**Product**
A three-phase induction motor on feet, for builders of pumps, fans and conveyors. They need a drop-in drive that runs for years in dust and washdown.

**Duty**
- 1.5 kW continuous, about 1,400 rpm, 50 Hz, in air up to 40 °C
- Winding rise within 80 K (class B)
- Short overloads to 1.6 times rated torque
- The fitter sets it for 380 V or 220 V, and for either sense of rotation
- Belt pull of 600 N at the middle of the shaft end, with 200 N of thrust either way
- 15,000 running hours before the first bearing change

**Must fit**
- IEC frame 80 feet: axis 80 mm high, four 10 mm holes on 125 x 100 mm, the first pair 50 mm behind the shaft shoulder
- Shaft end 22 x 50 mm, with a 6 mm key and an M8 centre thread
- M20 cable entry, for cable of 7 to 13 mm

**Size and mass**
- At most 360 mm long, 175 mm wide and 220 mm high, as shipped
- At most 21 kg, so that one fitter can place it

**Safety and environment**
- IP55
- A 12 mm test finger must not reach any moving part but the shaft end
- Earth connections inside and outside

**Business**
- 50,000 a year
- Works cost at most €85
- We are a medium-sized motor works with machining, winding, pressing and assembly. Regional suppliers offer plastics, forgings, extrusions, rubber, castings in all common metals, weldments, sintered parts, sheet work and standard components.

---

**What 1.5 kW asks of the iron and the shaft**

A speed of about 1,400 rpm at 50 Hz means four poles. At 1,400 rpm the rated torque is 1,500 W / 146.6 rad/s = 10.2 N m. The peak should be about 24 N m, an estimate still to be tested. I expect to draw 1,930 W, so some 430 W leaves as heat.

The belt pulls 46.5 mm ahead of the front bearing's centre, and the bearings stand 164 mm apart. The front one carries 600 x 210.5 / 164 = 770 N, or about 800 N with its share of the rotor.

**Getting 430 W out of a closed shell**

IP55 rules out blowing air through the winding. A sealed shell without a fan also loses: barrel, ribs and ends offer about 0.15 m², and still air takes about 10 W/m²K, so 430 W would need nearly 300 K. I put a fan outside the rear shield, under a cowl that turns the air forward along the ribs. Seven straight radial blades work in both senses.

**Filling the space under an 80 mm axis**

The axis height limits the diameter. The cowl, 157 mm across, clears the base by only 1.5 mm. Inside the frame I get a stator 126 mm outside and 80 mm in the bore, with a 110 mm stack. Torque follows bore squared times length, so a slimmer 65 mm bore would need a 167 mm stack and make the motor about 376 mm long, over the limit.

The terminal box goes on top. Its lid stands 119 mm from the axis. On the side that would make the motor 198 mm wide, against 175 allowed.

**Stator: teeth, yoke and copper**

Thirty-six slots give three per pole and phase. Each holds 47 wires of 0.8 mm: 24 mm² of copper in a 56 mm² slot, or 42%. At 3.7 A that is 7.4 A/mm². With 282 turns per phase and 5% voltage drop, the flux per pole is 209 / (4.44 x 50 x 282 x 0.96) = 3.5 mWb. The 9.8 mm yoke then carries about 1.7 T, and so do the 3.3 mm teeth. That is full use of M400-50A sheet.

The cores are stamped from 0.5 mm sheet in a progressive die, which this volume pays for. Liners, wedges and phase separators are all 0.25 mm polyester film, so one stock serves three pieces. Baked varnish bonds film, lacing and wire.

**Rotor: a cast cage, and one condition**

Copper bars with brazed rings would conduct better, but 28 bars to insert and two rings to braze do not suit the €85 aim. I cast the whole cage through the core in one shot. Closed slots, with 0.8 mm of steel outside each bar, hold the melt. The slots twist by 10 degrees, one stator slot, to smooth the torque.

The cage must be pure aluminium 1350. Common die-casting alloy conducts less than half as well. The slip would more than double from 6.7%, the speed would fall below 1,300 rpm and the rotor would run hotter.

The core is shrunk onto the C45 shaft with 0.06 mm of interference on 33 mm. Its outside is ground between the shaft's centres, to leave a 0.3 mm air gap.

**Bearings that hold the shaft both ways**

A 22 mm shaft end makes 25 mm the next bearing bore, so both ends take a sealed 6205. Bending at the front bearing is 600 N x 46.5 mm over a 25 mm section, or 18 MPa before notches. A notch factor of about 4, as at the circlip groove, makes that some 70 MPa, against a bending fatigue limit of about 250 MPa for C45.

Thrust comes from both sides, so one bearing must be fixed. Two circlips lock the drive bearing to its shield and to the shaft, with about 0.25 mm of play. The rear bearing slides in its seat, and a wave washer pushes it forward with about 100 N. That takes up the shaft's growth and keeps the balls loaded. Fixing both bearings would turn that growth into bearing load.

**An iron frame that keeps its grip**

The stator is pressed in with 0.03 mm of interference, against a shoulder, and a set screw backs up the fit. An aluminium frame would be lighter, but 50 K above room temperature it would grow 126 x 11e-6 x 50 = 0.07 mm more than the steel and let go. It would need a much tighter fit, made hot. Grey iron grows nearly as steel does, and the mass limit allows it.

Frame and shields are sand cast. The barrel wall is 4.5 mm, with tapered ribs in parallel groups. Three bars along the frame take the M5 shield bolts at each end. Stator seat and both registers are ground in one holding, and each shield's spigot and bearing seat are turned in one chucking, because these faces set the air gap.

Each shield has one bolt ear at the bottom. The three cowl screws lie between the ears, one of them on top, since a screw head under the cowl would not clear the base.

**Terminals, earth and water**

Six studs and three links let the fitter choose star for 380 V or delta for 220 V. The brass studs are cold headed, with a hexagon that cannot turn in the bakelite moulded round it.

Box, lid and cowl are drawn from DC01 sheet, 1.0 to 1.2 mm thick, which serves the cost aim better than machined castings. The box's floor is open, so the terminal board and the inner earth screw stand directly on the frame. A second earth screw sits on a faced boss behind the box.

Sponge gaskets are squeezed to a metal stop: 3 to 2 mm under the box, 2 to 1.3 mm under the lid. A moulded EPDM bush shuts the box off from the winding. The fan is injection moulded in PP, and an HDPE sleeve guards the shaft end in transit. Bearings, lip seals, circlips, keys, gland and fasteners are bought.

**Order of assembly**

1. Line the slots, insert coils and wedges, add separators, braze the leads, lace and varnish.
2. Press the stator into the frame from the front, set its screw and draw up the leads.
3. Cast the cage, shrink the rotor onto the shaft, grind and balance it. Press on the drive shield with its locked bearing, then the rear bearing.
4. Slide the rotor in and bolt the drive shield. Add the fan shield with its wave washer.
5. Press in the seals, then fit fan and cowl.
6. Fit bush, gasket, box, board and links. Test, then close the lid.

**Check against the brief**

- **1.5 kW within 80 K, about 1,400 rpm:** to be tested. I estimate 77 K, a thin margin, and 1,400 rpm, both only with a pure aluminium cage. The melt must be agreed with the foundry before release.
- **Overload, 16 N m:** to be tested; 24 N m estimated.
- **Both voltages, both senses:** met, by links and straight blades.
- **Feet, shaft end, cable entry:** met, at the given sizes.
- **Belt and thrust:** met, with some 70 MPa at the shaft's notches against about 250 MPa in fatigue and, at 200 N, 5 MPa on the journal circlip's groove against a yield point of about 300 MPa.
- **15,000 hours:** fatigue life is met. The front bearing sees 0.56 x 800 + 1.85 x 300 = 1.0 kN, so (14.8 / 1.0)³ million turns last about 38,000 hours. Grease and seal life are to be tested.
- **IP55:** to be tested.
- **Test finger:** met. Grille holes are 7.5 mm square, and the air outlet is 8.8 mm high.
- **Earths:** met, one inside and one outside.
- **Size:** met, at 319 x 157 x 200 mm with the shaft sleeve on.
- **Mass:** met, at 18.6 kg.
- **€85:** not costed. The cast cage, shared film and drawn sheet serve it, but supplier prices and our own shop times must be added up before release.

Two weak spots remain. Efficiency is only about 78% (1,500 / 1,930), which shuts out markets with higher minimum classes. The EU, for one, asks for IE3, or 85.3% at this rating. The brief does not say where the motor will be sold, which must be settled before release; an IE3 market needs a new core and winding. And the thin barrel cannot feed the frame's heavy bars and legs with iron, so the mould needs its own risers and chills there.

design.py (build123d, millimetres) builds the pieces and their assembly, and ends with product, the parts list, where each made piece names the folder of its shop programs. Its other words: bodies: what moves as one, the first standing still; joins: how the copies of a body hold; joints: a tree, each at 0 in the pose drawn; flexible: thin and springy; order: each copy with the way it comes from, and how far; show: about six seconds of the product at work; stands: false if it is held, hung or bolted down; mounted: what a wall, door or bench holds; in_place: wound, tied or threaded where it sits; yearly: how many are made in a year; spec: the ratings, loads, sizes and flows of such a product; harnesses: wires and cables with their ends, holds and runs, cut to length; tolerances: datums, sizes and fits that matter, by piece. Part 1 of 2:

FILE: design.py
"""Three-phase cage motor, frame 80, four poles, 1.5 kW: foot mounted, enclosed and fan cooled."""
from math import copysign, cos, radians, sin, sqrt, tan

from build123d import *


# Stations along x count from the shoulder of the shaft end; heights count from the floor.
AXIS_Z = 80
AXIS = Plane((0, 0, AXIS_Z), x_dir=(0, 1, 0), z_dir=(1, 0, 0))
BASE = (Align.CENTER, Align.CENTER, Align.MIN)
STOCK = 2.5  # on the machined faces of castings
DRAFT = 2
PITCH = {4: 0.7, 5: 0.8, 8: 1.25}

# Frame
FRAME_FRONT, FRAME_REAR = 23, 181
BARREL_R, COLLAR_R, COLLAR_END = 67.5, 68.5, 33
RIB_R, RIB_TIP, RIB_TAPER, RIB_START, RIB_SLOPE = 76.5, 3, 4, 31, 30
SIDE_RIBS = (16, 0, -16, -32)  # above the axis
LOW_RIB, LOW_RIB_R = -44.5, 70.5
TOP_RIB_PITCH, TOP_RIB_Z, RIB_STEP = 17.25, 153.5, 170
SHOULDER_RIB_ANGLE, BELLY_RIB_R = 39, 73  # from upright
EAR_ANGLES, BOLT_R, BAR_W, BAR_START = (30, 150, 270), 71.5, 13, 30
BAND_END = BAR_START - 1  # so far the collar is turned, to clear the bolts
BOLT_D, BOLT_L, BOLT_HOLE, BOLT_THREAD = 5, 30, 5.5, 18
FOOT_FRONT, FOOT_L, FOOT_IN, FOOT_OUT, FOOT_T = 33, 130, 42, 77, 13
FOOT_GROOVE, FOOT_PAD_L = (50, 68, 4.5), 20  # groove from, to, deep
LEG_T, LEG_LEAN = 6.5, 20
FOOT_HOLE_D, FEET_X, FOOT_PITCH = 10, 100, (100, 125)  # IEC 60072, frame 80
FOOT_HOLES = [(FEET_X + i * FOOT_PITCH[0] / 2, j * FOOT_PITCH[1] / 2) for i in (-1, 1) for j in (-1, 1)]
POST_X, POST_FOOT, POST_HEAD = 91, (23, 69), (28, 63)  # width, and reach from the middle
PAD_Z, PAD_L = 151, 68
REGISTER_D, REGISTER_L = 128, 5
STATOR_STOP_D, RELIEF_D, RELIEF_W = 124, 126.6, 4  # the shoulder that the stator is pressed against
WINDOW_X, WINDOW_L, WINDOW_W = 46.5, 34, 12  # way for the leads
BUSH_L, BUSH_RIM, BUSH_RIM_T, BUSH_TIGHT, LEAD_D, LEAD_PITCH = 7, 1.5, 2, 0.4, 3.2, 5

# Cores and winding
CORE_X, CORE_L, STATOR_D, STATOR_BORE, AIR_GAP = 51, 110, 126, 80, 0.3
SLOTS, TOOTH_W, SLOT_IN, SLOT_OUT, SLOT_MOUTH = 36, 3.3, STATOR_BORE / 2 + 1, 50.5, 2.4
LINER_T, LINER_OVER, WEDGE_ROUND_AT, WEDGE_END = 0.25, 3, 42.35, 45
HEAD_IN, HEAD_OUT, HEAD_GAP, HEAD_L = 42, 56, 4, 28
SEPARATOR_D, SEPARATOR_L, TIES, TIE_W, TIE_T = HEAD_IN + HEAD_OUT, 19, 6, 2, 0.3
BARS, SKEW, BAR_OUT, BAR_IN = 28, 10, (36.7, 2.2), (25.2, 0.9)  # place and radius of a bar's two rounds
RING_IN, RING_OUT, RING_L, VANES, VANE_L, VANE_T = 20.5, 39.2, 8, 7, 5, 3
CAGE_MELT = "aluminium 1350"  # pure, 57% IACS or more as cast: the rating needs it
ROTOR_D, ROTOR_BORE, CORE_STOCK = STATOR_BORE - 2 * AIR_GAP, 33, 0.15
STATOR_TIGHT, ROTOR_TIGHT, FAN_TIGHT = 0.03, 0.06, 0.1  # interference
CORE_END = CORE_X + CORE_L
LOCK_X, LOCK_L = 78, 8  # a set screw under the box locks the stator

# Shaft and what sits on it
END_D, END_L, END_TAP, END_THREAD = 22, 50, 8, 19  # GOST 31606 shaft end, DIN 332 tapped centre
KEY_W, KEYWAY_DEPTH, KEY_L, FAN_KEY_L = 6, 3.5, 40, 14  # DIN 6885
KEYWAY_W = KEY_W - 0.03  # P9
BEARING_BORE, BEARING_D, BEARING_W, RACE_D = 25, 52, 15, 33.6  # 6205
FRONT_BEARING, REAR_BEARING, WAVE_H = 14, 178, 2.4
JOURNAL_TIGHT = 0.01  # k6
BORE_GROOVE_D, BORE_GROOVE_W, BORE_CLIP_T, BORE_CLIP_EDGE = 55, 2.15, 2, 4.5  # DIN 472, behind the drive bearing
SHOULDER_D, STOP_D, STOP_L = 31, 36, 6
SEAL_D, SEAL_W, SEAL_SUNK, SEAL_NOSE_D, SEAL_LEAD = 40, 7, 1, 22.5, 20  # DIN 3760
FAN_X, FAN_SEAT_D, FAN_BORE, FAN_LAND_W, FAN_HUB_L, SHAFT_TAIL = 208, 20, 20.5, 2, 22, 234
CLIP_GROOVE_D, JOURNAL_GROOVE_D, CLIP_GROOVE_W, CLIP_T = 19, 23.9, 1.3, 1.2  # DIN 471
CLIP_X = FAN_X + FAN_HUB_L + 0.3  # leaves the hub room to vary and to grow
SHAFT_GROOVES = [(JOURNAL_GROOVE_D, FRONT_BEARING - CLIP_GROOVE_W), (CLIP_GROOVE_D, CLIP_X)]  # diameter, front wall
KEY_X, FAN_KEY_X = -END_L / 2, FAN_X + FAN_HUB_L / 2
KEY_TURN = -10
SLEEVE_L, SLEEVE_R, SLEEVE_WALL, SLEEVE_HOLE, SLEEVE_RIDGE = 48.5, 13.4, 1.5, 11, 16.7
SLEEVE_RIB_L, SLEEVE_GRIP = 36, 0.15
FAN_R, FAN_DISC_R, FAN_T, BLADES, BLADE_H, BLADE_T, FAN_HUB_R = 68, 56, 2.5, 7, 28, 2.2, 13.5

# End shields: z counts outward from the frame's end
SPIGOT_L, SPIGOT_TIGHT, BOWL_R, BOSS_R = 4, 0.015, 59.5, 31.5  # the spigot is k6
RIM_L, SKIRT_R, HUB_R, EAR_L, EAR_W = 3, 66, 25.5, 11.5, 17
DRIVE_FACE, DRIVE_HUB, REAR_FACE, REAR_HUB = 17.5, 19.5, 17.5, 24
POCKET_R, POCKET_DEPTH, WEB_PITCH, WEB_W = 52, 4, 14.3, 3
LUG_ANGLES, CHUCK_LUG_W, COWL_LUG_W, COWL_LUG_L = (90, 210, 330), 8, 13, 14
DRIVE_FLOOR, REAR_FLOOR = FRAME_FRONT - FRONT_BEARING, REAR_BEARING + BEARING_W + WAVE_H - FRAME_REAR  # of the bearing seats
DRIVE_BOSS, REAR_BOSS = DRIVE_FLOOR - BEARING_W - BORE_GROOVE_W - BORE_CLIP_EDGE, REAR_BEARING - FRAME_REAR - 1  # mouths of the bearing seats
SHIELD_WALL = 4.5
EDGE_BREAK, JOINT_R, HUB_FACE_R = 0.5, COLLAR_R - 0.3, HUB_R - 0.3  # joint face and hub face end in a chamfer

# Cowl
COWL_X, COWL_L, COWL_R, COWL_T, COWL_ROUND, COWL_SCREW_X = 182, 85, 77.3, 1.2, 30.8, 189  # the sheet is stiff enough to be tumbled
COWL_SEAT_R = COWL_R - 0.02
GRILLE_HOLE, GRILLE_PITCH, GRILLE_R = (7.5, 7.5, 1), 10, 51

# Terminal box
BOX_X, BOX_HALF, BOX_H, BOX_T, BOX_CORNER, BOX_ROUND, BOX_FLANGE = 65.5, 39.5, 35, 1.2, 10, 3, 47.5
LID_T, LID_HALF, LID_SKIRT, LID_FLARE, LID_CORNER, LID_SCREW = 1, 48, 4.5, 12, 6, 42
DOME_HALF, DOME_H, DOME_SLOPE, DOME_CORNER = 37.5, 9, 40, 10
BASE_GASKET_T, BASE_GAP, LID_GASKET_T, NECK_D, NECK_H = 3, 2, 2, 5.2, 1.3  # the seat and the necks of the lid screws stop the squeeze at a third
BOX_SEAT, BASE_GASKET, BASE_GASKET_OPENING = (57, 57, 3.5), (69, 69, 6), (59, 59, 4.5)
LID_GASKET, LID_GASKET_OPENING = (95.5, 95.5, 5.5), (83, 83, 13)
FLOOR_OPEN, FLOOR_FLAT = 27, 15  # the box's floor is open but for a rim and its corners
SCREW_D, SCREW_HOLE, SCREW_THREAD, WASHER_T, LOCK_WASHER_T, NUT_H = 4, 4.5, 7.5, 0.8, 0.9, 3.2
GLAND_Z, GLAND_HOLE = 16.7, 20.2  # EN 62444 M20 entry
BOX_Z = PAD_Z + BASE_GAP
FLOOR_Z, LID_Z = BOX_Z + BOX_T, BOX_Z + BOX_H + NECK_H
BOARD_X, BOARD_Y, FIX_PITCH, STUD_PITCH = 78, 11.5, 50, 15  # the board stands back from the gland, and its feed row faces it
BOARD, BOARD_H, BOARD_FOOT_W, BOARD_FOOT_H, WELL_D, WELL_Z, STUD_BOSS_D, STUD_BOSS_H = (44, 29, 7), 12.5, 13, 5.5, 8.6, 5, 11, 3
STUD_HEAD_AF, STUD_HEAD_H, STUD_COLLAR_D, STUD_COLLAR_H, STUD_L, STUD_Z = 8, 2.5, 6.5, 7.5, 13, 8.5
LINK_W, LUG_T = 9, 0.8
BOX_SCREWS = [(BOX_X + i * FIX_PITCH / 2, j * FIX_PITCH / 2) for i in (-1, 1) for j in (-1, 1)]
BOARD_SCREWS = [(BOARD_X + i * STUD_PITCH / 2, BOARD_Y) for i in (-1, 1)]
EARTH_SCREW = (79, -20)  # beside the gland, on the frame's milled seat
PAD_HOLES = [*BOX_SCREWS, *BOARD_SCREWS, EARTH_SCREW]
LID_SCREWS = [(i * LID_SCREW, j * LID_SCREW) for i in (-1, 1) for j in (-1, 1)]
FLOOR_OPENING = [(FLOOR_OPEN * c - v * s, FLOOR_OPEN * s + v * c, 5) for c, s in ((1, 0), (0, 1), (-1, 0), (0, -1)) for v in (-FLOOR_FLAT, FLOOR_FLAT)]
STUDS = [(i * STUD_PITCH, j * STUD_PITCH / 2) for j in (-1, 1) for i in (-1, 0, 1)]
GRILLE = [(i * GRILLE_PITCH, j * GRILLE_PITCH) for i in range(-5, 6) for j in range(-5, 6) if sqrt(i * i + j * j) * GRILLE_PITCH <= GRILLE_R]

# Rating plate and outer earth screw
PLATE_X, PLATE, PLATE_T, RIVET_D, RIVET_DEPTH, RIVET_HOLE = 145, (39, 72, 1.5), 0.5, 2, 6, 2.2
RIVETS = [(i * 15.5, j * 31.5) for i in (-1, 1) for j in (-1, 1)]
OUTER_EARTH, OUTER_EARTH_Z, EARTH_BOSS_D, EARTH_PASS = (120, -24.5), 149, 9.5, 4  # both earth seats are left bare of paint


def slope(degrees):
    return tan(radians(degrees))


def outline(*points):
    """A face through (u, v) points; a third number rounds that corner."""
    with BuildSketch() as sketch:
        with BuildLine():
            Polyline(*[p[:2] for p in points], close=True)
        make_face()
        for u, v, r in (p for p in points if len(p) == 3):
            fillet(sketch.vertices().sort_by_distance((u, v))[0], r)
    return sketch.sketch


def turned(*points):
    """An (r, z) outline revolved about z."""
    with BuildPart() as body:
        with BuildSketch(Plane.XZ):
            add(outline(*points))
        revolve(axis=Axis.Z)
    return body.part


def tap_drill_depth(d, thread):
    return thread + 2 * PITCH[d]


def drilled(d, depth):
    """A blind hole down from z = 0, with the point of a carbide drill."""
    return turned((0, 1), (d / 2, 1), (d / 2, -depth), (0, -depth - d / 2 * slope(20)))


def tapped(d, thread):
    """A blind tapped hole down from z = 0."""
    r, core, depth = d / 2, round(d - PITCH[d], 1) / 2, tap_drill_depth(d, thread)
    return turned((0, 1), (r, 1), (r, -thread), (core, -thread), (core, -depth), (0, -depth - core * slope(20)))


# ---------------------------------------------------------------- frame


def rib(place, tip, width=RIB_TIP, root=40):
    """Section of a tapered rib that points along +v."""
    spread = (tip - root) * slope(RIB_TAPER)
    left, right = place - width / 2, place + width / 2
    return outline((left - spread, root), (right + spread, root), (right, tip, 1.2), (left, tip, 1.2))


def reach(place, radius=RIB_R):
    return sqrt(radius**2 - place**2)


def frame_ribs():
    with BuildPart() as ribs:
        with BuildSketch(AXIS.offset(RIB_START)) as section:
            for turn, side in ((-90, -1), (90, 1)):
                for height in SIDE_RIBS:
                    add(rib(side * height, reach(height)), rotation=turn)
                add(rib(0, RIB_R), rotation=side * SHOULDER_RIB_ANGLE)
                add(rib(side * TOP_RIB_PITCH, reach(TOP_RIB_PITCH, BELLY_RIB_R)), rotation=180)
            for i in range(-2, 3):
                add(rib(i * TOP_RIB_PITCH, TOP_RIB_Z - AXIS_Z))
            Circle(BARREL_R)
            fillet(section.vertices().filter_by(lambda v: abs(Vector(v).length - BARREL_R) < 0.01 and abs(v.Y) > 0.01), 1.5)
            for turn, side in ((-90, -1), (90, 1)):
                add(rib(side * LOW_RIB, reach(LOW_RIB, LOW_RIB_R)), rotation=turn)
        extrude(amount=FRAME_REAR - RIB_START)
        inner, outer = BARREL_R - 1, RIB_R + 8
        ends = turned((0, RIB_START), (inner, RIB_START), (outer, RIB_START + (outer - inner) * slope(RIB_SLOPE)),
                      (outer, FRAME_REAR - 1.2), (inner, FRAME_REAR - 0.2), (0, FRAME_REAR - 0.2))
        add(AXIS * ends, mode=Mode.INTERSECT)
        with BuildSketch(Plane.XZ):  # the top ribs duck under the box
            box_end = BOX_X + BOX_HALF
            add(outline((0, PAD_Z - 0.5), (box_end, PAD_Z - 0.5), (box_end + 20, TOP_RIB_Z + 0.5), (0, TOP_RIB_Z + 0.5)))
        extrude(amount=BOX_HALF, both=True, mode=Mode.SUBTRACT)
        step = turned((RIB_R - 1, RIB_STEP), (outer, RIB_STEP - 0.5), (outer, FRAME_REAR), (RIB_R - 1, FRAME_REAR))
        add(AXIS * step, mode=Mode.SUBTRACT)  # the ribs step down before the cowl
    return ribs.part


def frame_bars():
    """The three bars that take the shield bolts."""
    half, root = BAR_W / 2, BARREL_R - 4
    flat_top = half + (RIB_R - root) * slope(EAR_ANGLES[0] + RIB_TAPER)
    side_bar = outline((root, -half - 1), (RIB_R, -half, 1.5), (RIB_R, half, 1.5), (root, flat_top))
    with BuildPart() as bars:
        with BuildSketch(AXIS):
            add(side_bar, rotation=EAR_ANGLES[0])
            mirror(about=Plane.YZ)
            add(rib(0, RIB_R, BAR_W, root), rotation=180)
        extrude(amount=FRAME_REAR)
        ends = turned((root - 1, BAR_START - 0.5), (RIB_R + 1, BAR_START + 0.3), (RIB_R + 1, FRAME_REAR - 1.3), (root - 1, FRAME_REAR - 0.5))
        add(AXIS * ends, mode=Mode.INTERSECT)
    return bars.part


def frame_foot():
    """The foot on the +y side, with its leg and post."""
    groove_in, groove_out, groove_depth = FOOT_GROOVE
    leg_top, leg_out = 30, FOOT_IN + LEG_T
    lean = (leg_top - FOOT_T) * slope(LEG_LEAN)
    with BuildPart() as foot:
        with BuildSketch(Plane.YZ.offset(FOOT_FRONT)):
            add(outline((FOOT_IN, -STOCK), (groove_in - 0.5, -STOCK), (groove_in + 0.5, groove_depth, 2), (groove_out - 0.5, groove_depth, 2),
                        (groove_out + 0.5, -STOCK), (FOOT_OUT, -STOCK), (FOOT_OUT, FOOT_T - 0.4, 1), (leg_out, FOOT_T + 0.4, 2),
                        (leg_out - lean, leg_top), (FOOT_IN - lean - 1, leg_top), (FOOT_IN - 0.5, FOOT_T - 3)))
        extrude(amount=FOOT_L)
        with BuildSketch(Plane.XY.offset(-STOCK)):  # pads bridge the groove under the bolts
            with Locations([(x, (groove_in + groove_out) / 2) for x, y in FOOT_HOLES if y > 0]):
                Rectangle(FOOT_PAD_L, groove_out - groove_in + 4)
        extrude(amount=STOCK + groove_depth + 1, taper=-2 * DRAFT)
        with BuildSketch(Plane.XY.offset(-STOCK)):
            taper = FOOT_OUT / 2 * slope(1.5)
            add(outline((FOOT_FRONT - taper, 0), (FOOT_FRONT + FOOT_L + taper, 0), (FOOT_FRONT + FOOT_L - taper, FOOT_OUT, 3), (FOOT_FRONT + taper, FOOT_OUT, 3)))
        extrude(amount=AXIS_Z, mode=Mode.INTERSECT)
        for z, (width, out) in ((FOOT_T - 2, POST_FOOT), (AXIS_Z + SIDE_RIBS[-1], POST_HEAD)):
            with BuildSketch(Plane.XY.offset(z)):
                inner, spread = FOOT_IN + 0.5, (out - FOOT_IN) * slope(RIB_TAPER)
                add(outline((POST_X - width / 2 - spread, inner), (POST_X + width / 2 + spread, inner), (POST_X + width / 2, out, 1.5), (POST_X - width / 2, out, 1.5)))
        loft(ruled=True)
    return foot.part


def frame_casting():
    bore = STATOR_D / 2 - STOCK
    front, rear = FRAME_FRONT - STOCK, FRAME_REAR + STOCK
    with BuildPart() as casting:
        add(AXIS * turned((0, front - 1), (bore, front - 1), (COLLAR_R + 2, front), (COLLAR_R + 2, BAND_END - 2.5), (COLLAR_R, BAND_END - 1.5),
                          (COLLAR_R, COLLAR_END), (BARREL_R - 1, COLLAR_END + 3), (BARREL_R - 1, FRAME_REAR - 8), (COLLAR_R, FRAME_REAR - 5), (COLLAR_R, rear), (bore, rear + 1), (0, rear + 1)))
        add(frame_ribs())
        add(frame_bars())
        foot = frame_foot()
        add([foot, foot.mirror(Plane.XZ)])
        with BuildSketch(Plane.XY.offset(TOP_RIB_Z)) as pad:  # flush with the two tall ribs
            with Locations((BOX_X, 0)):
                Rectangle(PAD_L - 1, 4 * TOP_RIB_PITCH + RIB_TIP)
        extrude(amount=-20, taper=-RIB_TAPER)
        extrude(pad.sketch, amount=BOX_Z + STOCK - TOP_RIB_Z, taper=RIB_TAPER)
        with BuildSketch(Plane.XY.offset(TOP_RIB_Z)):  # bosses for the rating plate
            with Locations([(PLATE_X + x, y) for x, y in RIVETS]):
                Circle(3)
        extrude(amount=-20, taper=-DRAFT)
        with BuildSketch(Plane((*OUTER_EARTH, OUTER_EARTH_Z + 2))):  # the earth boss leans on the upper rib, so that rain runs past it
            Circle(EARTH_BOSS_D / 2)
            Rectangle(EARTH_BOSS_D, -TOP_RIB_PITCH - OUTER_EARTH[1], align=(Align.CENTER, Align.MIN))
        extrude(amount=-16, taper=-DRAFT)
        add(AXIS * turned((0, 0), (bore, 0), (bore, rear + 5), (0, rear + 5)), mode=Mode.SUBTRACT)
    return casting.part


# The bore, as (r, depth) from each end
REGISTER = [(REGISTER_D / 2 + 0.5, 0), (REGISTER_D / 2, 0.5), (REGISTER_D / 2, REGISTER_L)]
FRONT_MOUTH, REAR_MOUTH = ([*REGISTER, (d / 2, REGISTER_L + 3)] for d in (STATOR_D, STATOR_STOP_D))
BAR_ENDS = [(BAR_START, -1), (FRAME_REAR - 1, 1)]  # station, and the way that it looks


def make_frame():
    with BuildPart() as frame:
        add(frame_casting())
        add(AXIS * turned((0, 0), (RIB_R, 0), (RIB_R, BAND_END), (COLLAR_R, BAND_END), (COLLAR_R, FRAME_FRONT),
                          *[(r, FRAME_FRONT + depth) for r, depth in FRONT_MOUTH],
                          (STATOR_D / 2, CORE_END - RELIEF_W), (RELIEF_D / 2, CORE_END - RELIEF_W), (RELIEF_D / 2, CORE_END), (STATOR_STOP_D / 2, CORE_END),
                          *[(r, FRAME_REAR - depth) for r, depth in REAR_MOUTH[::-1]], (RIB_R, FRAME_REAR), (RIB_R, FRAME_REAR + 9), (0, FRAME_REAR + 9)), mode=Mode.SUBTRACT)
        split(bisect_by=Plane.XY)
        with Locations((BOX_X, 0, BOX_Z)):
            Box(2 * BOX_HALF, 2 * BOX_HALF, 10, align=BASE, mode=Mode.SUBTRACT)
        with BuildSketch(Plane((BOX_X, 0, PAD_Z))):  # the gasket lies in a rebate round the box's seat
            Rectangle(2 * BOX_HALF, 2 * BOX_HALF)
            RectangleRounded(*BOX_SEAT, mode=Mode.SUBTRACT)
        extrude(amount=BOX_Z - PAD_Z, mode=Mode.SUBTRACT)
        with BuildSketch(Plane((*OUTER_EARTH, OUTER_EARTH_Z))):  # the boss is faced right across, so that a lug lies flat between the ribs
            SlotCenterToCenter(EARTH_PASS, WINDOW_W)
        extrude(amount=TOP_RIB_Z - OUTER_EARTH_Z, mode=Mode.SUBTRACT)
        with BuildSketch(Plane((WINDOW_X, 0, BOX_Z))):
            SlotOverall(WINDOW_L, WINDOW_W, rotation=90)
        extrude(amount=AXIS_Z - BOX_Z, mode=Mode.SUBTRACT)
        with Locations((LOCK_X, 0, BOX_Z)):
            Hole(SCREW_D / 2, BOX_Z - AXIS_Z - STATOR_D / 2 + 1)
        with Locations(FOOT_HOLES):
            Cylinder(FOOT_HOLE_D / 2, FOOT_T + 2, align=BASE, mode=Mode.SUBTRACT)
        with Locations([(x, y, BOX_Z) for x, y in PAD_HOLES], (*OUTER_EARTH, OUTER_EARTH_Z)):
            add(tapped(SCREW_D, SCREW_THREAD), mode=Mode.SUBTRACT)
        with Locations([(PLATE_X + x, y, TOP_RIB_Z) for x, y in RIVETS]):
            add(drilled(RIVET_D, RIVET_DEPTH), mode=Mode.SUBTRACT)
        add([on_axis(x, angle, BOLT_R, way) * tapped(BOLT_D, BOLT_THREAD) for x, way in BAR_ENDS for angle in EAR_ANGLES], mode=Mode.SUBTRACT)
    return frame.part


# ---------------------------------------------------------------- end shields


def lugs(angles, outer, width, low, high):
    """Drafted lugs that stand out from a shield's skirt."""
    with BuildPart() as body:
        with BuildSketch(Plane.XY.offset(low)):
            with PolarLocations(0, 3, angles[0]):
                add(outline((BOWL_R + 1, -width / 2 - 1.5), (outer, -width / 2, 2), (outer, width / 2, 2), (BOWL_R + 1, width / 2 + 1.5)))
        extrude(amount=high - low, taper=DRAFT)
    return body.part


def shield_bowl(face, inner, hub, floor, mouth, outside):
    """A shield as cast: spigot, rim, skirt, plate from inner to face, bearing boss and three ears."""
    boss_end, seat, eye = mouth - STOCK, BEARING_D / 2 - STOCK, SEAL_D / 2 - STOCK
    with BuildPart() as bowl:
        add(turned((eye, floor - STOCK), (seat - 0.6, floor - STOCK), (seat, boss_end), (BOSS_R, boss_end), (BOSS_R + 0.8, inner, 3),
                   (BOWL_R - 0.7, inner, 3), (BOWL_R, -SPIGOT_L - STOCK), (REGISTER_D / 2 + STOCK - 0.2, -SPIGOT_L - STOCK),
                   (REGISTER_D / 2 + STOCK, -STOCK), (COLLAR_R + 0.2, -STOCK), (COLLAR_R, RIM_L, 1), (SKIRT_R, RIM_L + 1, 1.5),
                   (SKIRT_R - 1.5, face, 2.5), *outside, (HUB_R, hub + STOCK), (eye - 0.5, hub + STOCK)))
        add(lugs(EAR_ANGLES, RIB_R + 0.5, EAR_W + 1, -STOCK, EAR_L))
    return bowl.part


def shield_bore(hub, floor, mouth):
    """The bored outline, from the bearing's end to the seal's."""
    r = BEARING_D / 2
    return [(r + 0.5, mouth), (r, mouth + 0.5), (r, floor), (r - 3, floor), (r - 3, floor + 1), (SEAL_D / 2, floor + 1), (SEAL_D / 2, hub)]


def seal_lead(hub):
    """The lead-in for the shaft seal."""
    return [(SEAL_D / 2, hub - SEAL_SUNK), (SEAL_D / 2 + SEAL_SUNK * slope(SEAL_LEAD), hub)]


def hub_break(hub):
    """The chamfer round the hub, drawn on past the cast skin."""
    return [(HUB_FACE_R, hub), (HUB_FACE_R + 2 * EDGE_BREAK, hub - 2 * EDGE_BREAK)]


SPIGOT_R = (REGISTER_D + SPIGOT_TIGHT) / 2
SPIGOT = [(SPIGOT_R - 0.5, -SPIGOT_L), (SPIGOT_R, 0.5 - SPIGOT_L), (SPIGOT_R, 0)]
RIM_BREAK = [(JOINT_R, 0), (JOINT_R + EDGE_BREAK, EDGE_BREAK)]  # the cut runs on level across the ears


def machined_shield(casting, hub, floor, mouth):
    with BuildPart() as shield:
        add(casting)
        add(turned((0, -20), (COWL_R + 9, -20), (COWL_R + 9, EDGE_BREAK), *RIM_BREAK[::-1], *SPIGOT[::-1], (BOSS_R + 3, -SPIGOT_L), (BOSS_R + 2, mouth),
                   *shield_bore(hub, floor, mouth)[:-1], *seal_lead(hub), *hub_break(hub), (HUB_R + 1, hub + 5), (0, hub + 5)), mode=Mode.SUBTRACT)
        with PolarLocations(BOLT_R, 3, EAR_ANGLES[0]):
            Hole(BOLT_HOLE / 2)
    return shield.part


def drive_shield_casting():
    with BuildSketch() as webs:  # upright webs above and below the hub, level ones beside it
        corner = 2 * WEB_PITCH
        for i in range(-2, 3):
            start = abs(i) * WEB_PITCH
            with PolarLocations(0, 4):
                with Locations((start, i * WEB_PITCH)):
                    Rectangle(POCKET_R, WEB_W, align=(Align.MIN, Align.CENTER))
        with PolarLocations(0, 4, 45):
            SlotCenterPoint((corner / sqrt(2), 0), (corner * sqrt(2), 0), WEB_W)
    with BuildSketch() as pockets:
        Circle(POCKET_R)
        Circle(HUB_R + 1, mode=Mode.SUBTRACT)
        add(webs.sketch, mode=Mode.SUBTRACT)
    with BuildPart() as casting:
        add(shield_bowl(DRIVE_FACE, DRIVE_FACE - POCKET_DEPTH - SHIELD_WALL, DRIVE_HUB, DRIVE_FLOOR, DRIVE_BOSS, [(HUB_R + 0.3, DRIVE_FACE)]))
        add(lugs(LUG_ANGLES, SKIRT_R + 1.5, CHUCK_LUG_W, RIM_L - 1, DRIVE_FACE - 0.5))
        for pocket in pockets.faces().filter_by(lambda f: f.area > 40):
            with BuildSketch(Plane.XY.offset(DRIVE_FACE)) as cell:
                add(pocket)
                fillet(cell.vertices(), 1.5)
            extrude(amount=-POCKET_DEPTH, taper=8, mode=Mode.SUBTRACT)
    return casting.part


def make_drive_shield():
    with BuildPart() as shield:
        add(machined_shield(drive_shield_casting(), DRIVE_HUB, DRIVE_FLOOR, DRIVE_BOSS))
        with Locations((0, 0, DRIVE_BOSS + BORE_CLIP_EDGE)):
            Cylinder(BORE_GROOVE_D / 2, BORE_GROOVE_W, align=BASE, mode=Mode.SUBTRACT)
    return shield.part


def fan_shield_casting():
    """Lies under the cowl"""
    with BuildPart() as casting:
        boss = [(BOSS_R + 1.5, REAR_FACE, 1.5), (BOSS_R, REAR_FLOOR + 5, 1.5), (HUB_R + 0.3, REAR_FLOOR + 5)]
        add(shield_bowl(REAR_FACE, REAR_FACE - SHIELD_WALL, REAR_HUB, REAR_FLOOR, REAR_BOSS, boss))
        add(lugs(LUG_ANGLES, COWL_R + STOCK, COWL_LUG_W + 1, -STOCK, COWL_LUG_L))
    return casting.part


LUG_LEAD = [(COWL_SEAT_R + 1, COWL_LUG_L - 2), (COWL_SEAT_R - 2, COWL_LUG_L + 1)]  # the cowl springs on over this


def make_fan_shield():
    with BuildPart() as shield:
        add(machined_shield(fan_shield_casting(), REAR_HUB, REAR_FLOOR, REAR_BOSS))
        Cylinder(COWL_SEAT_R, 4 * REAR_HUB, mode=Mode.INTERSECT)
        add(turned(*LUG_LEAD, (COWL_SEAT_R + 1, COWL_LUG_L + 1)), mode=Mode.SUBTRACT)
        add([Rot(Z=angle) * Location((COWL_R, 0, COWL_SCREW_X - FRAME_REAR), (0, 90, 0)) * tapped(SCREW_D, SCREW_THREAD) for angle in LUG_ANGLES], mode=Mode.SUBTRACT)
    return shield.part


# ---------------------------------------------------------------- stator

SLOT_ANGLE = radians(180 / SLOTS)
SLOT_ROUND, WEDGE_ROUND = (at * sin(SLOT_ANGLE) - TOOTH_W / 2 for at in (SLOT_OUT, WEDGE_ROUND_AT))


def slot(inset, start, round_at=SLOT_OUT):
    """A stator slot along +x, between parallel teeth, drawn in by inset: square at start, round at the other end."""
    r = round_at * sin(SLOT_ANGLE) - TOOTH_W / 2 - inset
    side = (round_at - r * sin(SLOT_ANGLE), r * cos(SLOT_ANGLE))
    half = side[1] - (side[0] - start) * tan(SLOT_ANGLE)
    with BuildSketch() as sketch:
        with BuildLine():
            Polyline(side, (start, half), (start, -half), (side[0], -side[1]))
            ThreePointArc((side[0], -side[1]), (round_at + copysign(r, round_at - start), 0), side)
        make_face()
    return sketch.sketch


def make_stator_core(stock=0):
    with BuildPart() as core:
        with BuildSketch():
            Circle((STATOR_D + STATOR_TIGHT) / 2 + stock)
            Circle(STATOR_BORE / 2, mode=Mode.SUBTRACT)
            with PolarLocations(0, SLOTS):
                add(slot(0, SLOT_IN), mode=Mode.SUBTRACT)
            with PolarLocations(STATOR_BORE / 2, SLOTS):
                Rectangle(4, SLOT_MOUTH, mode=Mode.SUBTRACT)
        extrude(amount=CORE_L)
    return core.part


def make_slot_liner():
    with BuildPart() as liner:
        with BuildSketch():
            add(slot(0, SLOT_IN))
            add(slot(LINER_T, SLOT_IN - 1), mode=Mode.SUBTRACT)
        extrude(amount=CORE_L + 2 * LINER_OVER)
    return liner.part


def make_slot_wedge():
    """A U of the liner's film: its back shuts the slot's mouth, and its legs lap inside the liner's."""
    with BuildPart() as wedge:
        with BuildSketch():
            add(slot(LINER_T, WEDGE_END, WEDGE_ROUND_AT))
            add(slot(2 * LINER_T, WEDGE_END + 1, WEDGE_ROUND_AT), mode=Mode.SUBTRACT)
        extrude(amount=CORE_L + 2 * LINER_OVER)
    return wedge.part


def head_section(e=0):
    """(r, z) round a coil head, grown by e."""
    return (HEAD_IN - e, e - HEAD_GAP), (HEAD_OUT + e, e - HEAD_GAP, 3 + e), (HEAD_OUT + e, -HEAD_L - e, 6 + e), (HEAD_IN - e, -HEAD_L - e, 6 + e)


def make_phase_separator():
    """A band between the two tiers of a coil head, where the phases cross."""
    return make_ring(SEPARATOR_D - LINER_T, SEPARATOR_D + LINER_T, SEPARATOR_L)


def make_lacing():
    with BuildPart() as stitch:
        with BuildSketch(Plane.XZ):
            add(outline(*head_section(TIE_T)))
            add(outline(*head_section()), mode=Mode.SUBTRACT)
        extrude(amount=TIE_W / 2, both=True)
    return stitch.part


def make_winding():
    """The room that all three phases fill"""
    with BuildPart() as head:
        add(turned(*head_section()))
        with Locations((0, 0, -HEAD_L)):
            add(make_phase_separator(), mode=Mode.SUBTRACT)
    with BuildSketch() as coil_side:
        add([slot(LINER_T, WEDGE_END), slot(2 * LINER_T, WEDGE_END + 1, WEDGE_ROUND_AT)])
    with BuildPart() as winding:
        with BuildSketch(Plane.XY.offset(-2 * HEAD_GAP)):
            with PolarLocations(0, SLOTS):
                add(coil_side.sketch)
        extrude(amount=CORE_L + 4 * HEAD_GAP)
        add([head.part, head.part.mirror(Plane.XY.offset(CORE_L / 2))])
    return winding.part


# ---------------------------------------------------------------- rotor


def rotor_bars():
    """The skewed bars, which fill the rotor's slots."""
    (outer, r1), (inner, r2) = BAR_OUT, BAR_IN
    lean = (r1 - r2) / (outer - inner)
    wide, narrow = [(x - r * lean, r * sqrt(1 - lean**2)) for x, r in (BAR_OUT, BAR_IN)]
    with BuildSketch() as section:
        with BuildLine():
            Line(narrow, wide)
            ThreePointArc(wide, (outer + r1, 0), (wide[0], -wide[1]))
            Line((wide[0], -wide[1]), (narrow[0], -narrow[1]))
            ThreePointArc((narrow[0], -narrow[1]), (inner - r2, 0), narrow)
        make_face()
    bar = Solid.extrude_linear_with_rotation(section.face(), (0, 0, 0), (0, 0, CORE_L), SKEW)
    return [place * bar for place in PolarLocations(0, BARS)]


def make_rotor_core(stock=0):
    with BuildPart() as core:
        with BuildSketch():
            Circle(ROTOR_D / 2 + stock)
            Circle(ROTOR_BORE / 2 - stock, mode=Mode.SUBTRACT)
        extrude(amount=CORE_L)
        add(rotor_bars(), mode=Mode.SUBTRACT)
    return core.part


def cage_end():
    """One end ring with its vanes, standing on z = 0."""
    with BuildPart() as end:
        add(turned((RING_IN, 0), (RING_OUT, 0), (RING_OUT - 0.6, RING_L, 1), (RING_IN + 0.8, RING_L, 1)))
        with BuildSketch(Plane.XY.offset(RING_L)):
            with PolarLocations((RING_IN + RING_OUT) / 2, VANES):
                SlotOverall(RING_OUT - RING_IN - 4, VANE_T + 1)
        extrude(amount=VANE_L, taper=3)
    return end.part


def make_cage():
    end = cage_end()
    with BuildPart() as cage:
        add([end.mirror(Plane.XY), *rotor_bars(), Pos(Z=CORE_L) * end])
    return cage.part


# Steps of the shaft: diameter, and the station at which it ends
SHAFT_STEPS = [(END_D, 0), (BEARING_BORE + JOURNAL_TIGHT, FRONT_BEARING + BEARING_W), (SHOULDER_D, CORE_X - 2), (ROTOR_BORE + ROTOR_TIGHT, CORE_END),
               (STOP_D, CORE_END + STOP_L), (SHOULDER_D, REAR_BEARING), (BEARING_BORE + JOURNAL_TIGHT, FAN_X), (FAN_SEAT_D, SHAFT_TAIL)]
KEYWAYS = [(KEY_X, KEY_L, END_D / 2 - KEYWAY_DEPTH), (FAN_KEY_X, FAN_KEY_L, FAN_SEAT_D / 2 - KEYWAY_DEPTH)]  # middle, length, floor
SHAFT_CHAMFER, CENTRE_D = 0.5, 5
SEAL_CONES = {0: SHAFT_CHAMFER, FAN_X: (BEARING_BORE - SEAL_NOSE_D) / 2}  # station: depth; the front one spares the pulley's shoulder, and takes a fitting sleeve


def shaft_profile():
    """(r, z) along the shaft, with a chamfer on each outer corner, or a cone where a seal's lip goes over it."""
    points, start = [], -END_L
    sizes = [0, *(d for d, _ in SHAFT_STEPS), 0]

    def corner(r, x, way):
        depth = SEAL_CONES.get(x, SHAFT_CHAMFER)
        return [(r - depth, x), (r, x + way * (depth / slope(SEAL_LEAD) if x in SEAL_CONES else depth))][::way]

    for before, after, (d, end) in zip(sizes, sizes[2:], SHAFT_STEPS):
        points += corner(d / 2, start, 1) if before < d else [(d / 2, start)]
        points += corner(d / 2, end, -1) if after < d else [(d / 2, end)]
        start = end
    return points


def make_shaft():
    with BuildPart() as shaft:
        add(turned((0, -END_L), *shaft_profile(), (CENTRE_D / 2, SHAFT_TAIL), (0, SHAFT_TAIL - CENTRE_D / 2 / slope(30))))
        for d, x in SHAFT_GROOVES:
            with Locations((0, 0, x)):
                add(make_ring(d, STOP_D, CLIP_GROOVE_W), mode=Mode.SUBTRACT)
        with Locations(Location((0, 0, -END_L), (180, 0, 0))):
            add(tapped(END_TAP, END_THREAD), mode=Mode.SUBTRACT)
            add(turned((0, 0), (END_TAP / 2 + 1, 0), (0, -(END_TAP / 2 + 1) / slope(30))), mode=Mode.SUBTRACT)
        for middle, length, floor in KEYWAYS:
            with BuildSketch(Plane((0, floor, middle), x_dir=(0, 0, 1), z_dir=(0, 1, 0))):
                SlotOverall(length, KEYWAY_W)
            extrude(amount=KEY_W, mode=Mode.SUBTRACT)
    return shaft.part


def sleeve_room():
    """The inside of the sleeve: a drafted bore, a channel for the key, and three ribs that spring the wall out."""
    r, top = SLEEVE_R - SLEEVE_WALL, SLEEVE_L + 1
    with BuildPart() as room:
        add(turned((0, -1), (SLEEVE_HOLE / 2 - 0.1, -1), (SLEEVE_HOLE / 2, SLEEVE_WALL), (r, SLEEVE_WALL), (r + 1.2, top), (0, top)))
        with BuildSketch(Plane.XY.offset(SLEEVE_WALL)):
            RectangleRounded(KEY_W + 0.4, SLEEVE_RIDGE - SLEEVE_WALL, 0.5, align=(Align.CENTER, Align.MIN))
        extrude(amount=SLEEVE_L, taper=-0.6)
        with BuildSketch(Plane.XY.offset(SLEEVE_WALL)):
            with PolarLocations(END_D / 2 - SLEEVE_GRIP, 3, 30):
                Rectangle(4, SLEEVE_WALL, align=(Align.MIN, Align.CENTER))
        extrude(amount=SLEEVE_RIB_L, taper=0.55, mode=Mode.SUBTRACT)
    return room.part


def make_sleeve():
    r = SLEEVE_R
    with BuildPart() as sleeve:
        add(turned((0, 0), (r, 0, 1), (r + 1.1, SLEEVE_L - 2.5), (r + 1.75, SLEEVE_L - 1.5), (r + 1.8, SLEEVE_L), (0, SLEEVE_L)))
        with BuildSketch():
            RectangleRounded(KEY_W + 2.6, SLEEVE_RIDGE, 1.2, align=(Align.CENTER, Align.MIN))
        extrude(amount=SLEEVE_L, taper=-0.7)
        add(sleeve_room(), mode=Mode.SUBTRACT)
    return sleeve.part


def fan_core_pin():
    """A drafted bore and keyway, with six straight lands that grip the shaft."""
    with BuildPart() as pin:
        with BuildSketch():
            Circle(FAN_BORE / 2)
            Rectangle(KEY_W - FAN_TIGHT, FAN_SEAT_D / 2 + 2.8, align=(Align.CENTER, Align.MIN))
        extrude(amount=FAN_HUB_L, taper=-0.55)
        with BuildSketch():
            with PolarLocations(FAN_BORE / 2, 6):
                Rectangle(FAN_LAND_W, FAN_LAND_W)
            Circle((FAN_SEAT_D - FAN_TIGHT) / 2, mode=Mode.SUBTRACT)
        extrude(amount=FAN_HUB_L, mode=Mode.SUBTRACT)
    return pin.part


def make_fan():
    """Straight blades, so that it blows in either sense"""
    with BuildPart() as fan:
        with BuildSketch():
            with PolarLocations(0, BLADES, 90):
                Rectangle(FAN_R + 1, BLADE_T + 0.3, align=(Align.MIN, Align.CENTER))
        extrude(amount=BLADE_H + 1, taper=0.7)
        add(turned((FAN_HUB_R - 1, 0), (FAN_R, 0), (FAN_R - 0.6, BLADE_H - 10), (FAN_R - 10, BLADE_H), (FAN_R / 2, BLADE_H), (FAN_HUB_R - 1, FAN_HUB_L / 2)), mode=Mode.INTERSECT)
        add(turned((0, 0), (FAN_DISC_R, 0), (FAN_DISC_R - 0.2, FAN_T), (FAN_HUB_R + 0.3, FAN_T), (FAN_HUB_R - 0.2, FAN_HUB_L), (0, FAN_HUB_L)))
        with BuildSketch():  # the hub swells round its keyway
            RectangleRounded(KEY_W + 6, FAN_HUB_R + 2.5, 2, align=(Align.CENTER, Align.MIN))
        extrude(amount=FAN_HUB_L, taper=1)
        add(fan_core_pin(), mode=Mode.SUBTRACT)
    return fan.part


# ---------------------------------------------------------------- drawn sheet: each form is the inside, grown by e


def cowl_form(e):
    return turned((0, -5), (COWL_R + e, -5), (COWL_R + e, COWL_L - COWL_T + e, COWL_ROUND + e), (0, COWL_L - COWL_T + e))


def make_cowl():
    with BuildPart() as cowl:
        add(cowl_form(COWL_T))
        add(cowl_form(0), mode=Mode.SUBTRACT)
        split(bisect_by=Plane.XY)
        with BuildSketch(Plane.XY.offset(COWL_L)):
            with Locations(GRILLE):
                RectangleRounded(*GRILLE_HOLE)
        extrude(amount=-5, mode=Mode.SUBTRACT)
        with PolarLocations(COWL_R, 3, LUG_ANGLES[0]):
            with Locations((0, 0, COWL_SCREW_X - COWL_X)):
                Cylinder(SCREW_HOLE / 2, 6, rotation=(0, 90, 0), mode=Mode.SUBTRACT)
    return cowl.part


def box_form(e):
    inset = BOX_T - e
    with BuildPart() as form:
        with BuildSketch(Plane.XY.offset(inset)):
            RectangleRounded(2 * (BOX_HALF - inset), 2 * (BOX_HALF - inset), BOX_CORNER - inset)
        extrude(amount=BOX_H)
        fillet(form.edges().group_by(Axis.Z)[0], BOX_ROUND + e)
        with Locations((0, 0, BOX_H - e)):
            Box(3 * BOX_FLANGE, 3 * BOX_FLANGE, 10, align=BASE)
        fillet(form.faces().filter_by(Plane.XY).sort_by(Axis.Z)[1].inner_wires()[0].edges(), BOX_ROUND + inset)
    return form.part


def make_box():
    with BuildPart() as box:
        with BuildSketch():
            RectangleRounded(2 * BOX_FLANGE, 2 * BOX_FLANGE, BOX_FLANGE - LID_SCREW)
            add(outline(*FLOOR_OPENING), mode=Mode.SUBTRACT)
            with Locations([(x - BOX_X, y) for x, y in BOX_SCREWS]):
                Circle(SCREW_HOLE / 2, mode=Mode.SUBTRACT)
        extrude(amount=BOX_H)
        add(box_form(BOX_T), mode=Mode.INTERSECT)
        add(box_form(0), mode=Mode.SUBTRACT)
        with Locations([(x, y, BOX_H) for x, y in LID_SCREWS]):  # necks drawn up from the flange and tapped
            Cylinder(NECK_D / 2, NECK_H, align=BASE)
            Hole(SCREW_D / 2)
        with Locations((0, -BOX_HALF, GLAND_Z)):
            Cylinder(GLAND_HOLE / 2, 6, rotation=(90, 0, 0), mode=Mode.SUBTRACT)
    return box.part


def lid_form(e):
    low = LID_SKIRT + 3
    skirt, dome = e / cos(radians(LID_FLARE)) + low * slope(LID_FLARE), e / cos(radians(DOME_SLOPE)) - e * slope(DOME_SLOPE)
    with BuildPart() as form:
        with BuildSketch(Plane.XY.offset(-low)):
            RectangleRounded(2 * (LID_HALF + skirt), 2 * (LID_HALF + skirt), LID_CORNER + skirt)
        extrude(amount=low + e, taper=LID_FLARE)
        fillet(form.edges().group_by(Axis.Z)[-1], 2 + e)
        with BuildSketch(Plane.XY.offset(e)):
            RectangleRounded(2 * (DOME_HALF + dome), 2 * (DOME_HALF + dome), DOME_CORNER + 2 + dome)
        extrude(amount=DOME_H, taper=DOME_SLOPE)
        fillet(form.edges().group_by(Axis.Z)[-1], 2.5 + e)
        fillet(form.faces().filter_by(Plane.XY).sort_by(Axis.Z)[1].inner_wires()[0].edges(), 3 - e)
    return form.part


def make_lid():
    with BuildPart() as lid:
        add(lid_form(LID_T))
        add(lid_form(0), mode=Mode.SUBTRACT)
        split(bisect_by=Plane.XY.offset(-LID_SKIRT))
        with Locations(LID_SCREWS):
            Hole(SCREW_HOLE / 2)
    return lid.part


# ---------------------------------------------------------------- flat pieces and terminals


def make_base_gasket():
    with BuildPart() as gasket:
        with BuildSketch():
            RectangleRounded(*BASE_GASKET)
            RectangleRounded(*BASE_GASKET_OPENING, mode=Mode.SUBTRACT)
        extrude(amount=BASE_GASKET_T)
    return gasket.part


def make_lid_gasket():
    with BuildPart() as gasket:
        with BuildSketch():
            RectangleRounded(*LID_GASKET)
            RectangleRounded(*LID_GASKET_OPENING, mode=Mode.SUBTRACT)
            with Locations(LID_SCREWS):
                Circle(NECK_D / 2, mode=Mode.SUBTRACT)
        extrude(amount=LID_GASKET_T)
    return gasket.part


def make_lead_bush():
    """Plugs the frame's window, and holds each lead clear of its edges; drawn unsqueezed."""
    with BuildPart() as bush:
        with BuildSketch():
            SlotOverall(WINDOW_L + BUSH_TIGHT, WINDOW_W + BUSH_TIGHT, rotation=90)
        extrude(amount=-BUSH_L)
        chamfer(bush.edges().group_by(Axis.Z)[0], 1)
        with BuildSketch():
            SlotOverall(WINDOW_L + 2 * BUSH_RIM, WINDOW_W + 2 * BUSH_RIM, rotation=90)
        extrude(amount=BUSH_RIM_T)
        with GridLocations(0, LEAD_PITCH, 1, len(STUDS)):
            Hole(LEAD_D / 2)
    return bush.part


def make_rating_plate():
    with BuildPart() as plate:
        with BuildSketch():
            RectangleRounded(*PLATE)
            with Locations(RIVETS):
                Circle(RIVET_HOLE / 2, mode=Mode.SUBTRACT)
        extrude(amount=PLATE_T)
    return plate.part


def make_link():
    with BuildPart() as link:
        with BuildSketch():
            SlotCenterToCenter(STUD_PITCH, LINK_W)
            with GridLocations(STUD_PITCH, 0, 2, 1):
                Circle(SCREW_HOLE / 2, mode=Mode.SUBTRACT)
        extrude(amount=WASHER_T)
    return link.part


def make_stud():
    """The hexagon lies buried in the board, and the lug is clamped on the collar."""
    top = STUD_COLLAR_H + STUD_L
    with BuildPart() as stud:
        with BuildSketch():
            RegularPolygon(STUD_HEAD_AF / 2, 6, major_radius=False)
        extrude(amount=STUD_HEAD_H)
        add(turned((0, 0), (STUD_COLLAR_D / 2, 0), (STUD_COLLAR_D / 2, STUD_COLLAR_H), (SCREW_D / 2, STUD_COLLAR_H), (SCREW_D / 2, top), (0, top)))
    return stud.part


def board_foot():
    with BuildPart() as foot:
        with BuildSketch():
            SlotCenterToCenter(STUD_PITCH, BOARD_FOOT_W)
        extrude(amount=BOARD_FOOT_H, taper=-DRAFT)
    return foot.part


def board_moulding():
    """A slab on a foot, which stands on the frame; its two screws lie in wells between the studs."""
    with BuildPart() as board:
        add(board_foot())
        with BuildSketch(Plane.XY.offset(BOARD_FOOT_H)):
            RectangleRounded(*BOARD)
        extrude(amount=BOARD_H - BOARD_FOOT_H, taper=DRAFT)
        with Locations([(x, y, BOARD_H) for x, y in STUDS]):  # bosses lengthen the creepage path
            Cone(STUD_BOSS_D / 2, STUD_BOSS_D / 2 - 0.3, STUD_BOSS_H, align=BASE)
        with GridLocations(STUD_PITCH, 0, 2, 1):
            add(turned((0, 0), (SCREW_HOLE / 2, 0), (SCREW_HOLE / 2 + 0.1, WELL_Z), (WELL_D / 2 - 0.1, WELL_Z), (WELL_D / 2 + 0.1, BOARD_H), (0, BOARD_H)), mode=Mode.SUBTRACT)
    return board.part


def make_terminal_board():
    with BuildPart() as board:
        add(board_moulding())
        with Locations([(x, y, STUD_Z) for x, y in STUDS]):
            add(make_stud(), mode=Mode.SUBTRACT)
    return board.part


# ---------------------------------------------------------------- bought parts


def make_ring(bore, outside, height):
    return turned((bore / 2, 0), (outside / 2, 0), (outside / 2, height), (bore / 2, height))


BALL_CIRCLE_R, BALL_R = (BEARING_BORE + BEARING_D) / 4, 4


def make_bearing_inner():
    r = BEARING_BORE / 2
    with BuildPart() as ring:
        add(turned((r, 0, 1), (RACE_D / 2, 0), (RACE_D / 2, BEARING_W), (r, BEARING_W, 1)))
        with Locations((0, 0, BEARING_W / 2)):
            Torus(BALL_CIRCLE_R, BALL_R + 0.02, mode=Mode.SUBTRACT)
    return ring.part


def make_bearing_outer():
    """In one with its balls and seals"""
    r, inner = BEARING_D / 2, RACE_D / 2 + 0.1
    with BuildPart() as ring:
        add(turned((r - 4, 0), (r, 0, 1), (r, BEARING_W, 1), (r - 4, BEARING_W), (r - 4, BEARING_W - 0.3), (inner, BEARING_W - 0.3), (inner, 0.3), (r - 4, 0.3)))
        with Locations((0, 0, BEARING_W / 2)):
            Torus(BALL_CIRCLE_R, BALL_R)
    return ring.part


def make_wave_washer(bore=43.5, outside=51.6, t=0.6):
    """Free it stands 3.9 high; it is drawn 0.2 into the shield that squeezes it."""
    wave = (WAVE_H + 0.2 - t) / 2
    rims = [Edge.make_spline([(d / 2 * cos(a), d / 2 * sin(a), wave + wave * cos(3 * a)) for a in map(radians, range(0, 360, 10))], periodic=True) for d in (bore, outside)]
    with BuildPart() as washer:
        extrude(Face.make_surface_from_curves(*rims), amount=t, dir=(0, 0, 1))
    return washer.part


def make_seal():
    r, h, w = BEARING_BORE / 2, (SEAL_D - BEARING_BORE) / 2, SEAL_W
    case = [(0.93, 0), (1, 0.1), (1, 0.9), (0.93, 1), (0.76, 1), (0.72, 0.95), (0.72, 0.28)]
    lips = [(0.3, 0.28), (0.25, 0.42), (0.4, 0.6), (0.36, 0.88), (0.23, 0.95), (0, 0.72), (0.205, 0.28), (0, 0.1), (0, 0.04), (0.22, 0)]
    return turned(*[(r + a * h, b * w) for a, b in case], *[(r + a * w, b * w) for a, b in lips])


def make_key(length):
    with BuildPart() as key:
        with BuildSketch():
            SlotOverall(length, KEY_W)
        extrude(amount=KEY_W)
        chamfer(key.edges().filter_by(Plane.XY), 0.3)
    return key.part


def make_bore_circlip(width=4.7, lug=6.7, gap=7.6, hole=2.5):
    outer, across = BORE_GROOVE_D / 2, gap / 2 + hole
    with BuildPart() as clip:
        with BuildSketch():
            Circle(outer)
            with Locations((0, -0.2 * width)):
                Circle(outer - 0.8 * width, mode=Mode.SUBTRACT)
            with Locations([(x, -reach(across, outer - lug + hole)) for x in (-across, across)]):
                Circle(hole + 0.2)
                Circle(hole / 2, mode=Mode.SUBTRACT)
            Rectangle(gap, 2 * outer, align=(Align.CENTER, Align.MAX), mode=Mode.SUBTRACT)
        extrude(amount=BORE_CLIP_T)
    return clip.part


def make_circlip(groove, width, lug, gap):
    inner, across = groove / 2, (gap + lug) / 2
    with BuildPart() as clip:
        with BuildSketch():
            with Locations((0, 0.2 * width)):
                Circle(inner + 0.8 * width)
            Rectangle(gap + 2 * lug, inner + lug, align=(Align.CENTER, Align.MAX))
            Circle(inner + lug, mode=Mode.INTERSECT)
            Circle(inner, mode=Mode.SUBTRACT)
            Rectangle(gap, inner + 2 * lug, align=(Align.CENTER, Align.MAX), mode=Mode.SUBTRACT)
            with Locations([(x, -reach(across, inner + lug / 2)) for x in (-across, across)]):
                Circle(1, mode=Mode.SUBTRACT)
        extrude(amount=CLIP_T)
    return clip.part

def hexagon(flats, low, high, bore=0):
    corner, edge = flats / sqrt(3) + 0.01, 0.06 * flats
    with BuildPart() as body:
        with BuildSketch(Plane.XY.offset(low)):
            RegularPolygon(flats / 2, 6, major_radius=False)
        extrude(amount=high - low)
        add(turned((bore / 2, low), (0.48 * flats, low), (corner, low + edge), (corner, high - edge), (0.48 * flats, high), (bore / 2, high)), mode=Mode.INTERSECT)
    return body.part


def shank(d, length):
    return turned((0, 0), (d / 2, 0), (d / 2, 0.5 - length), (d / 2 - 0.5, -length), (0, -length))


def make_bolt():
    with BuildPart() as bolt:
        add([hexagon(8, 0, 3.5), shank(BOLT_D, BOLT_L)])
    return bolt.part


def make_pan_screw(length):
    with BuildPart() as screw:
        add([turned((0, 0), (4, 0), (4, 2.2, 1.2), (2.4, 3.1), (0, 3.1)), shank(SCREW_D, length)])
        with BuildSketch(Plane.XZ):  # cross recess
            add(outline((-0.6, 0.7), (0.6, 0.7), (2.3, 3.2), (-2.3, 3.2)))
        recess = extrude(amount=0.5, both=True, mode=Mode.SUBTRACT)
        add(recess, rotation=(0, 0, 90), mode=Mode.SUBTRACT)
    return screw.part


def make_set_screw():
    with BuildPart() as screw:
        add(shank(SCREW_D, LOCK_L))
        with BuildSketch():
            RegularPolygon(1, 6, major_radius=False)
        extrude(amount=-2.3, mode=Mode.SUBTRACT)
    return screw.part


SPRING_WASHER_T = 1.6


def make_spring_washer(bore, outside, t):
    """Drawn pressed flat."""
    with BuildPart() as washer:
        add(make_ring(bore, outside, t))
        with Locations(Location((outside / 2, 0, t / 2), (30, 0, 0))):
            Box(outside / 2, 0.3, 6, mode=Mode.SUBTRACT)
    return washer.part


def make_rivet():
    r = RIVET_D / 2
    return turned((0, -5), (r - 0.2, -5), (r, -4.5), (r, 0), (1.8, 0), (1.8, 1.3, 1.2), (0, 1.3))


GLAND_D, GLAND_AF, GLAND_H, GLAND_HEX, GLAND_NECK, GLAND_SEAL, GLAND_CABLE = 20, 25, 27, 6.5, 21.2, 17.2, 13
LOCKNUT_AF, LOCKNUT_T, LOCKNUT_Z = 26, 6, 2


def make_gland_body():
    r, bore, top = GLAND_D / 2, GLAND_CABLE / 2 + 0.4, 0.66 * GLAND_H
    with BuildPart() as body:
        add(hexagon(GLAND_AF, 1, GLAND_HEX, GLAND_D - 1))
        add(turned((bore, -8), (r - 0.7, -8), (r, -7.3), (r, 1.5), (GLAND_NECK / 2, 1.5), (GLAND_NECK / 2, top), (GLAND_SEAL / 2, top), (GLAND_SEAL / 2, GLAND_HEX), (bore, GLAND_HEX)))
    return body.part


def make_gland_seal():
    """The ring that grips the cable, and the one under the hexagon."""
    r, bore = GLAND_SEAL / 2 - 0.05, GLAND_CABLE / 2
    with BuildPart() as seal:
        add(turned((bore, GLAND_HEX), (r, GLAND_HEX), (r, 0.7 * GLAND_H), (bore + 0.6, 0.93 * GLAND_H), (bore, 0.93 * GLAND_H)))
        add(make_ring(GLAND_D + 0.2, GLAND_AF, 1))
    return seal.part


def make_dust_disc():
    """Lies under the gland's seal until the supply cable is fitted"""
    return make_ring(0, 17, 0.5)


def make_gland_locknut():
    return hexagon(LOCKNUT_AF, -LOCKNUT_Z - LOCKNUT_T, -LOCKNUT_Z, GLAND_D + 0.1)
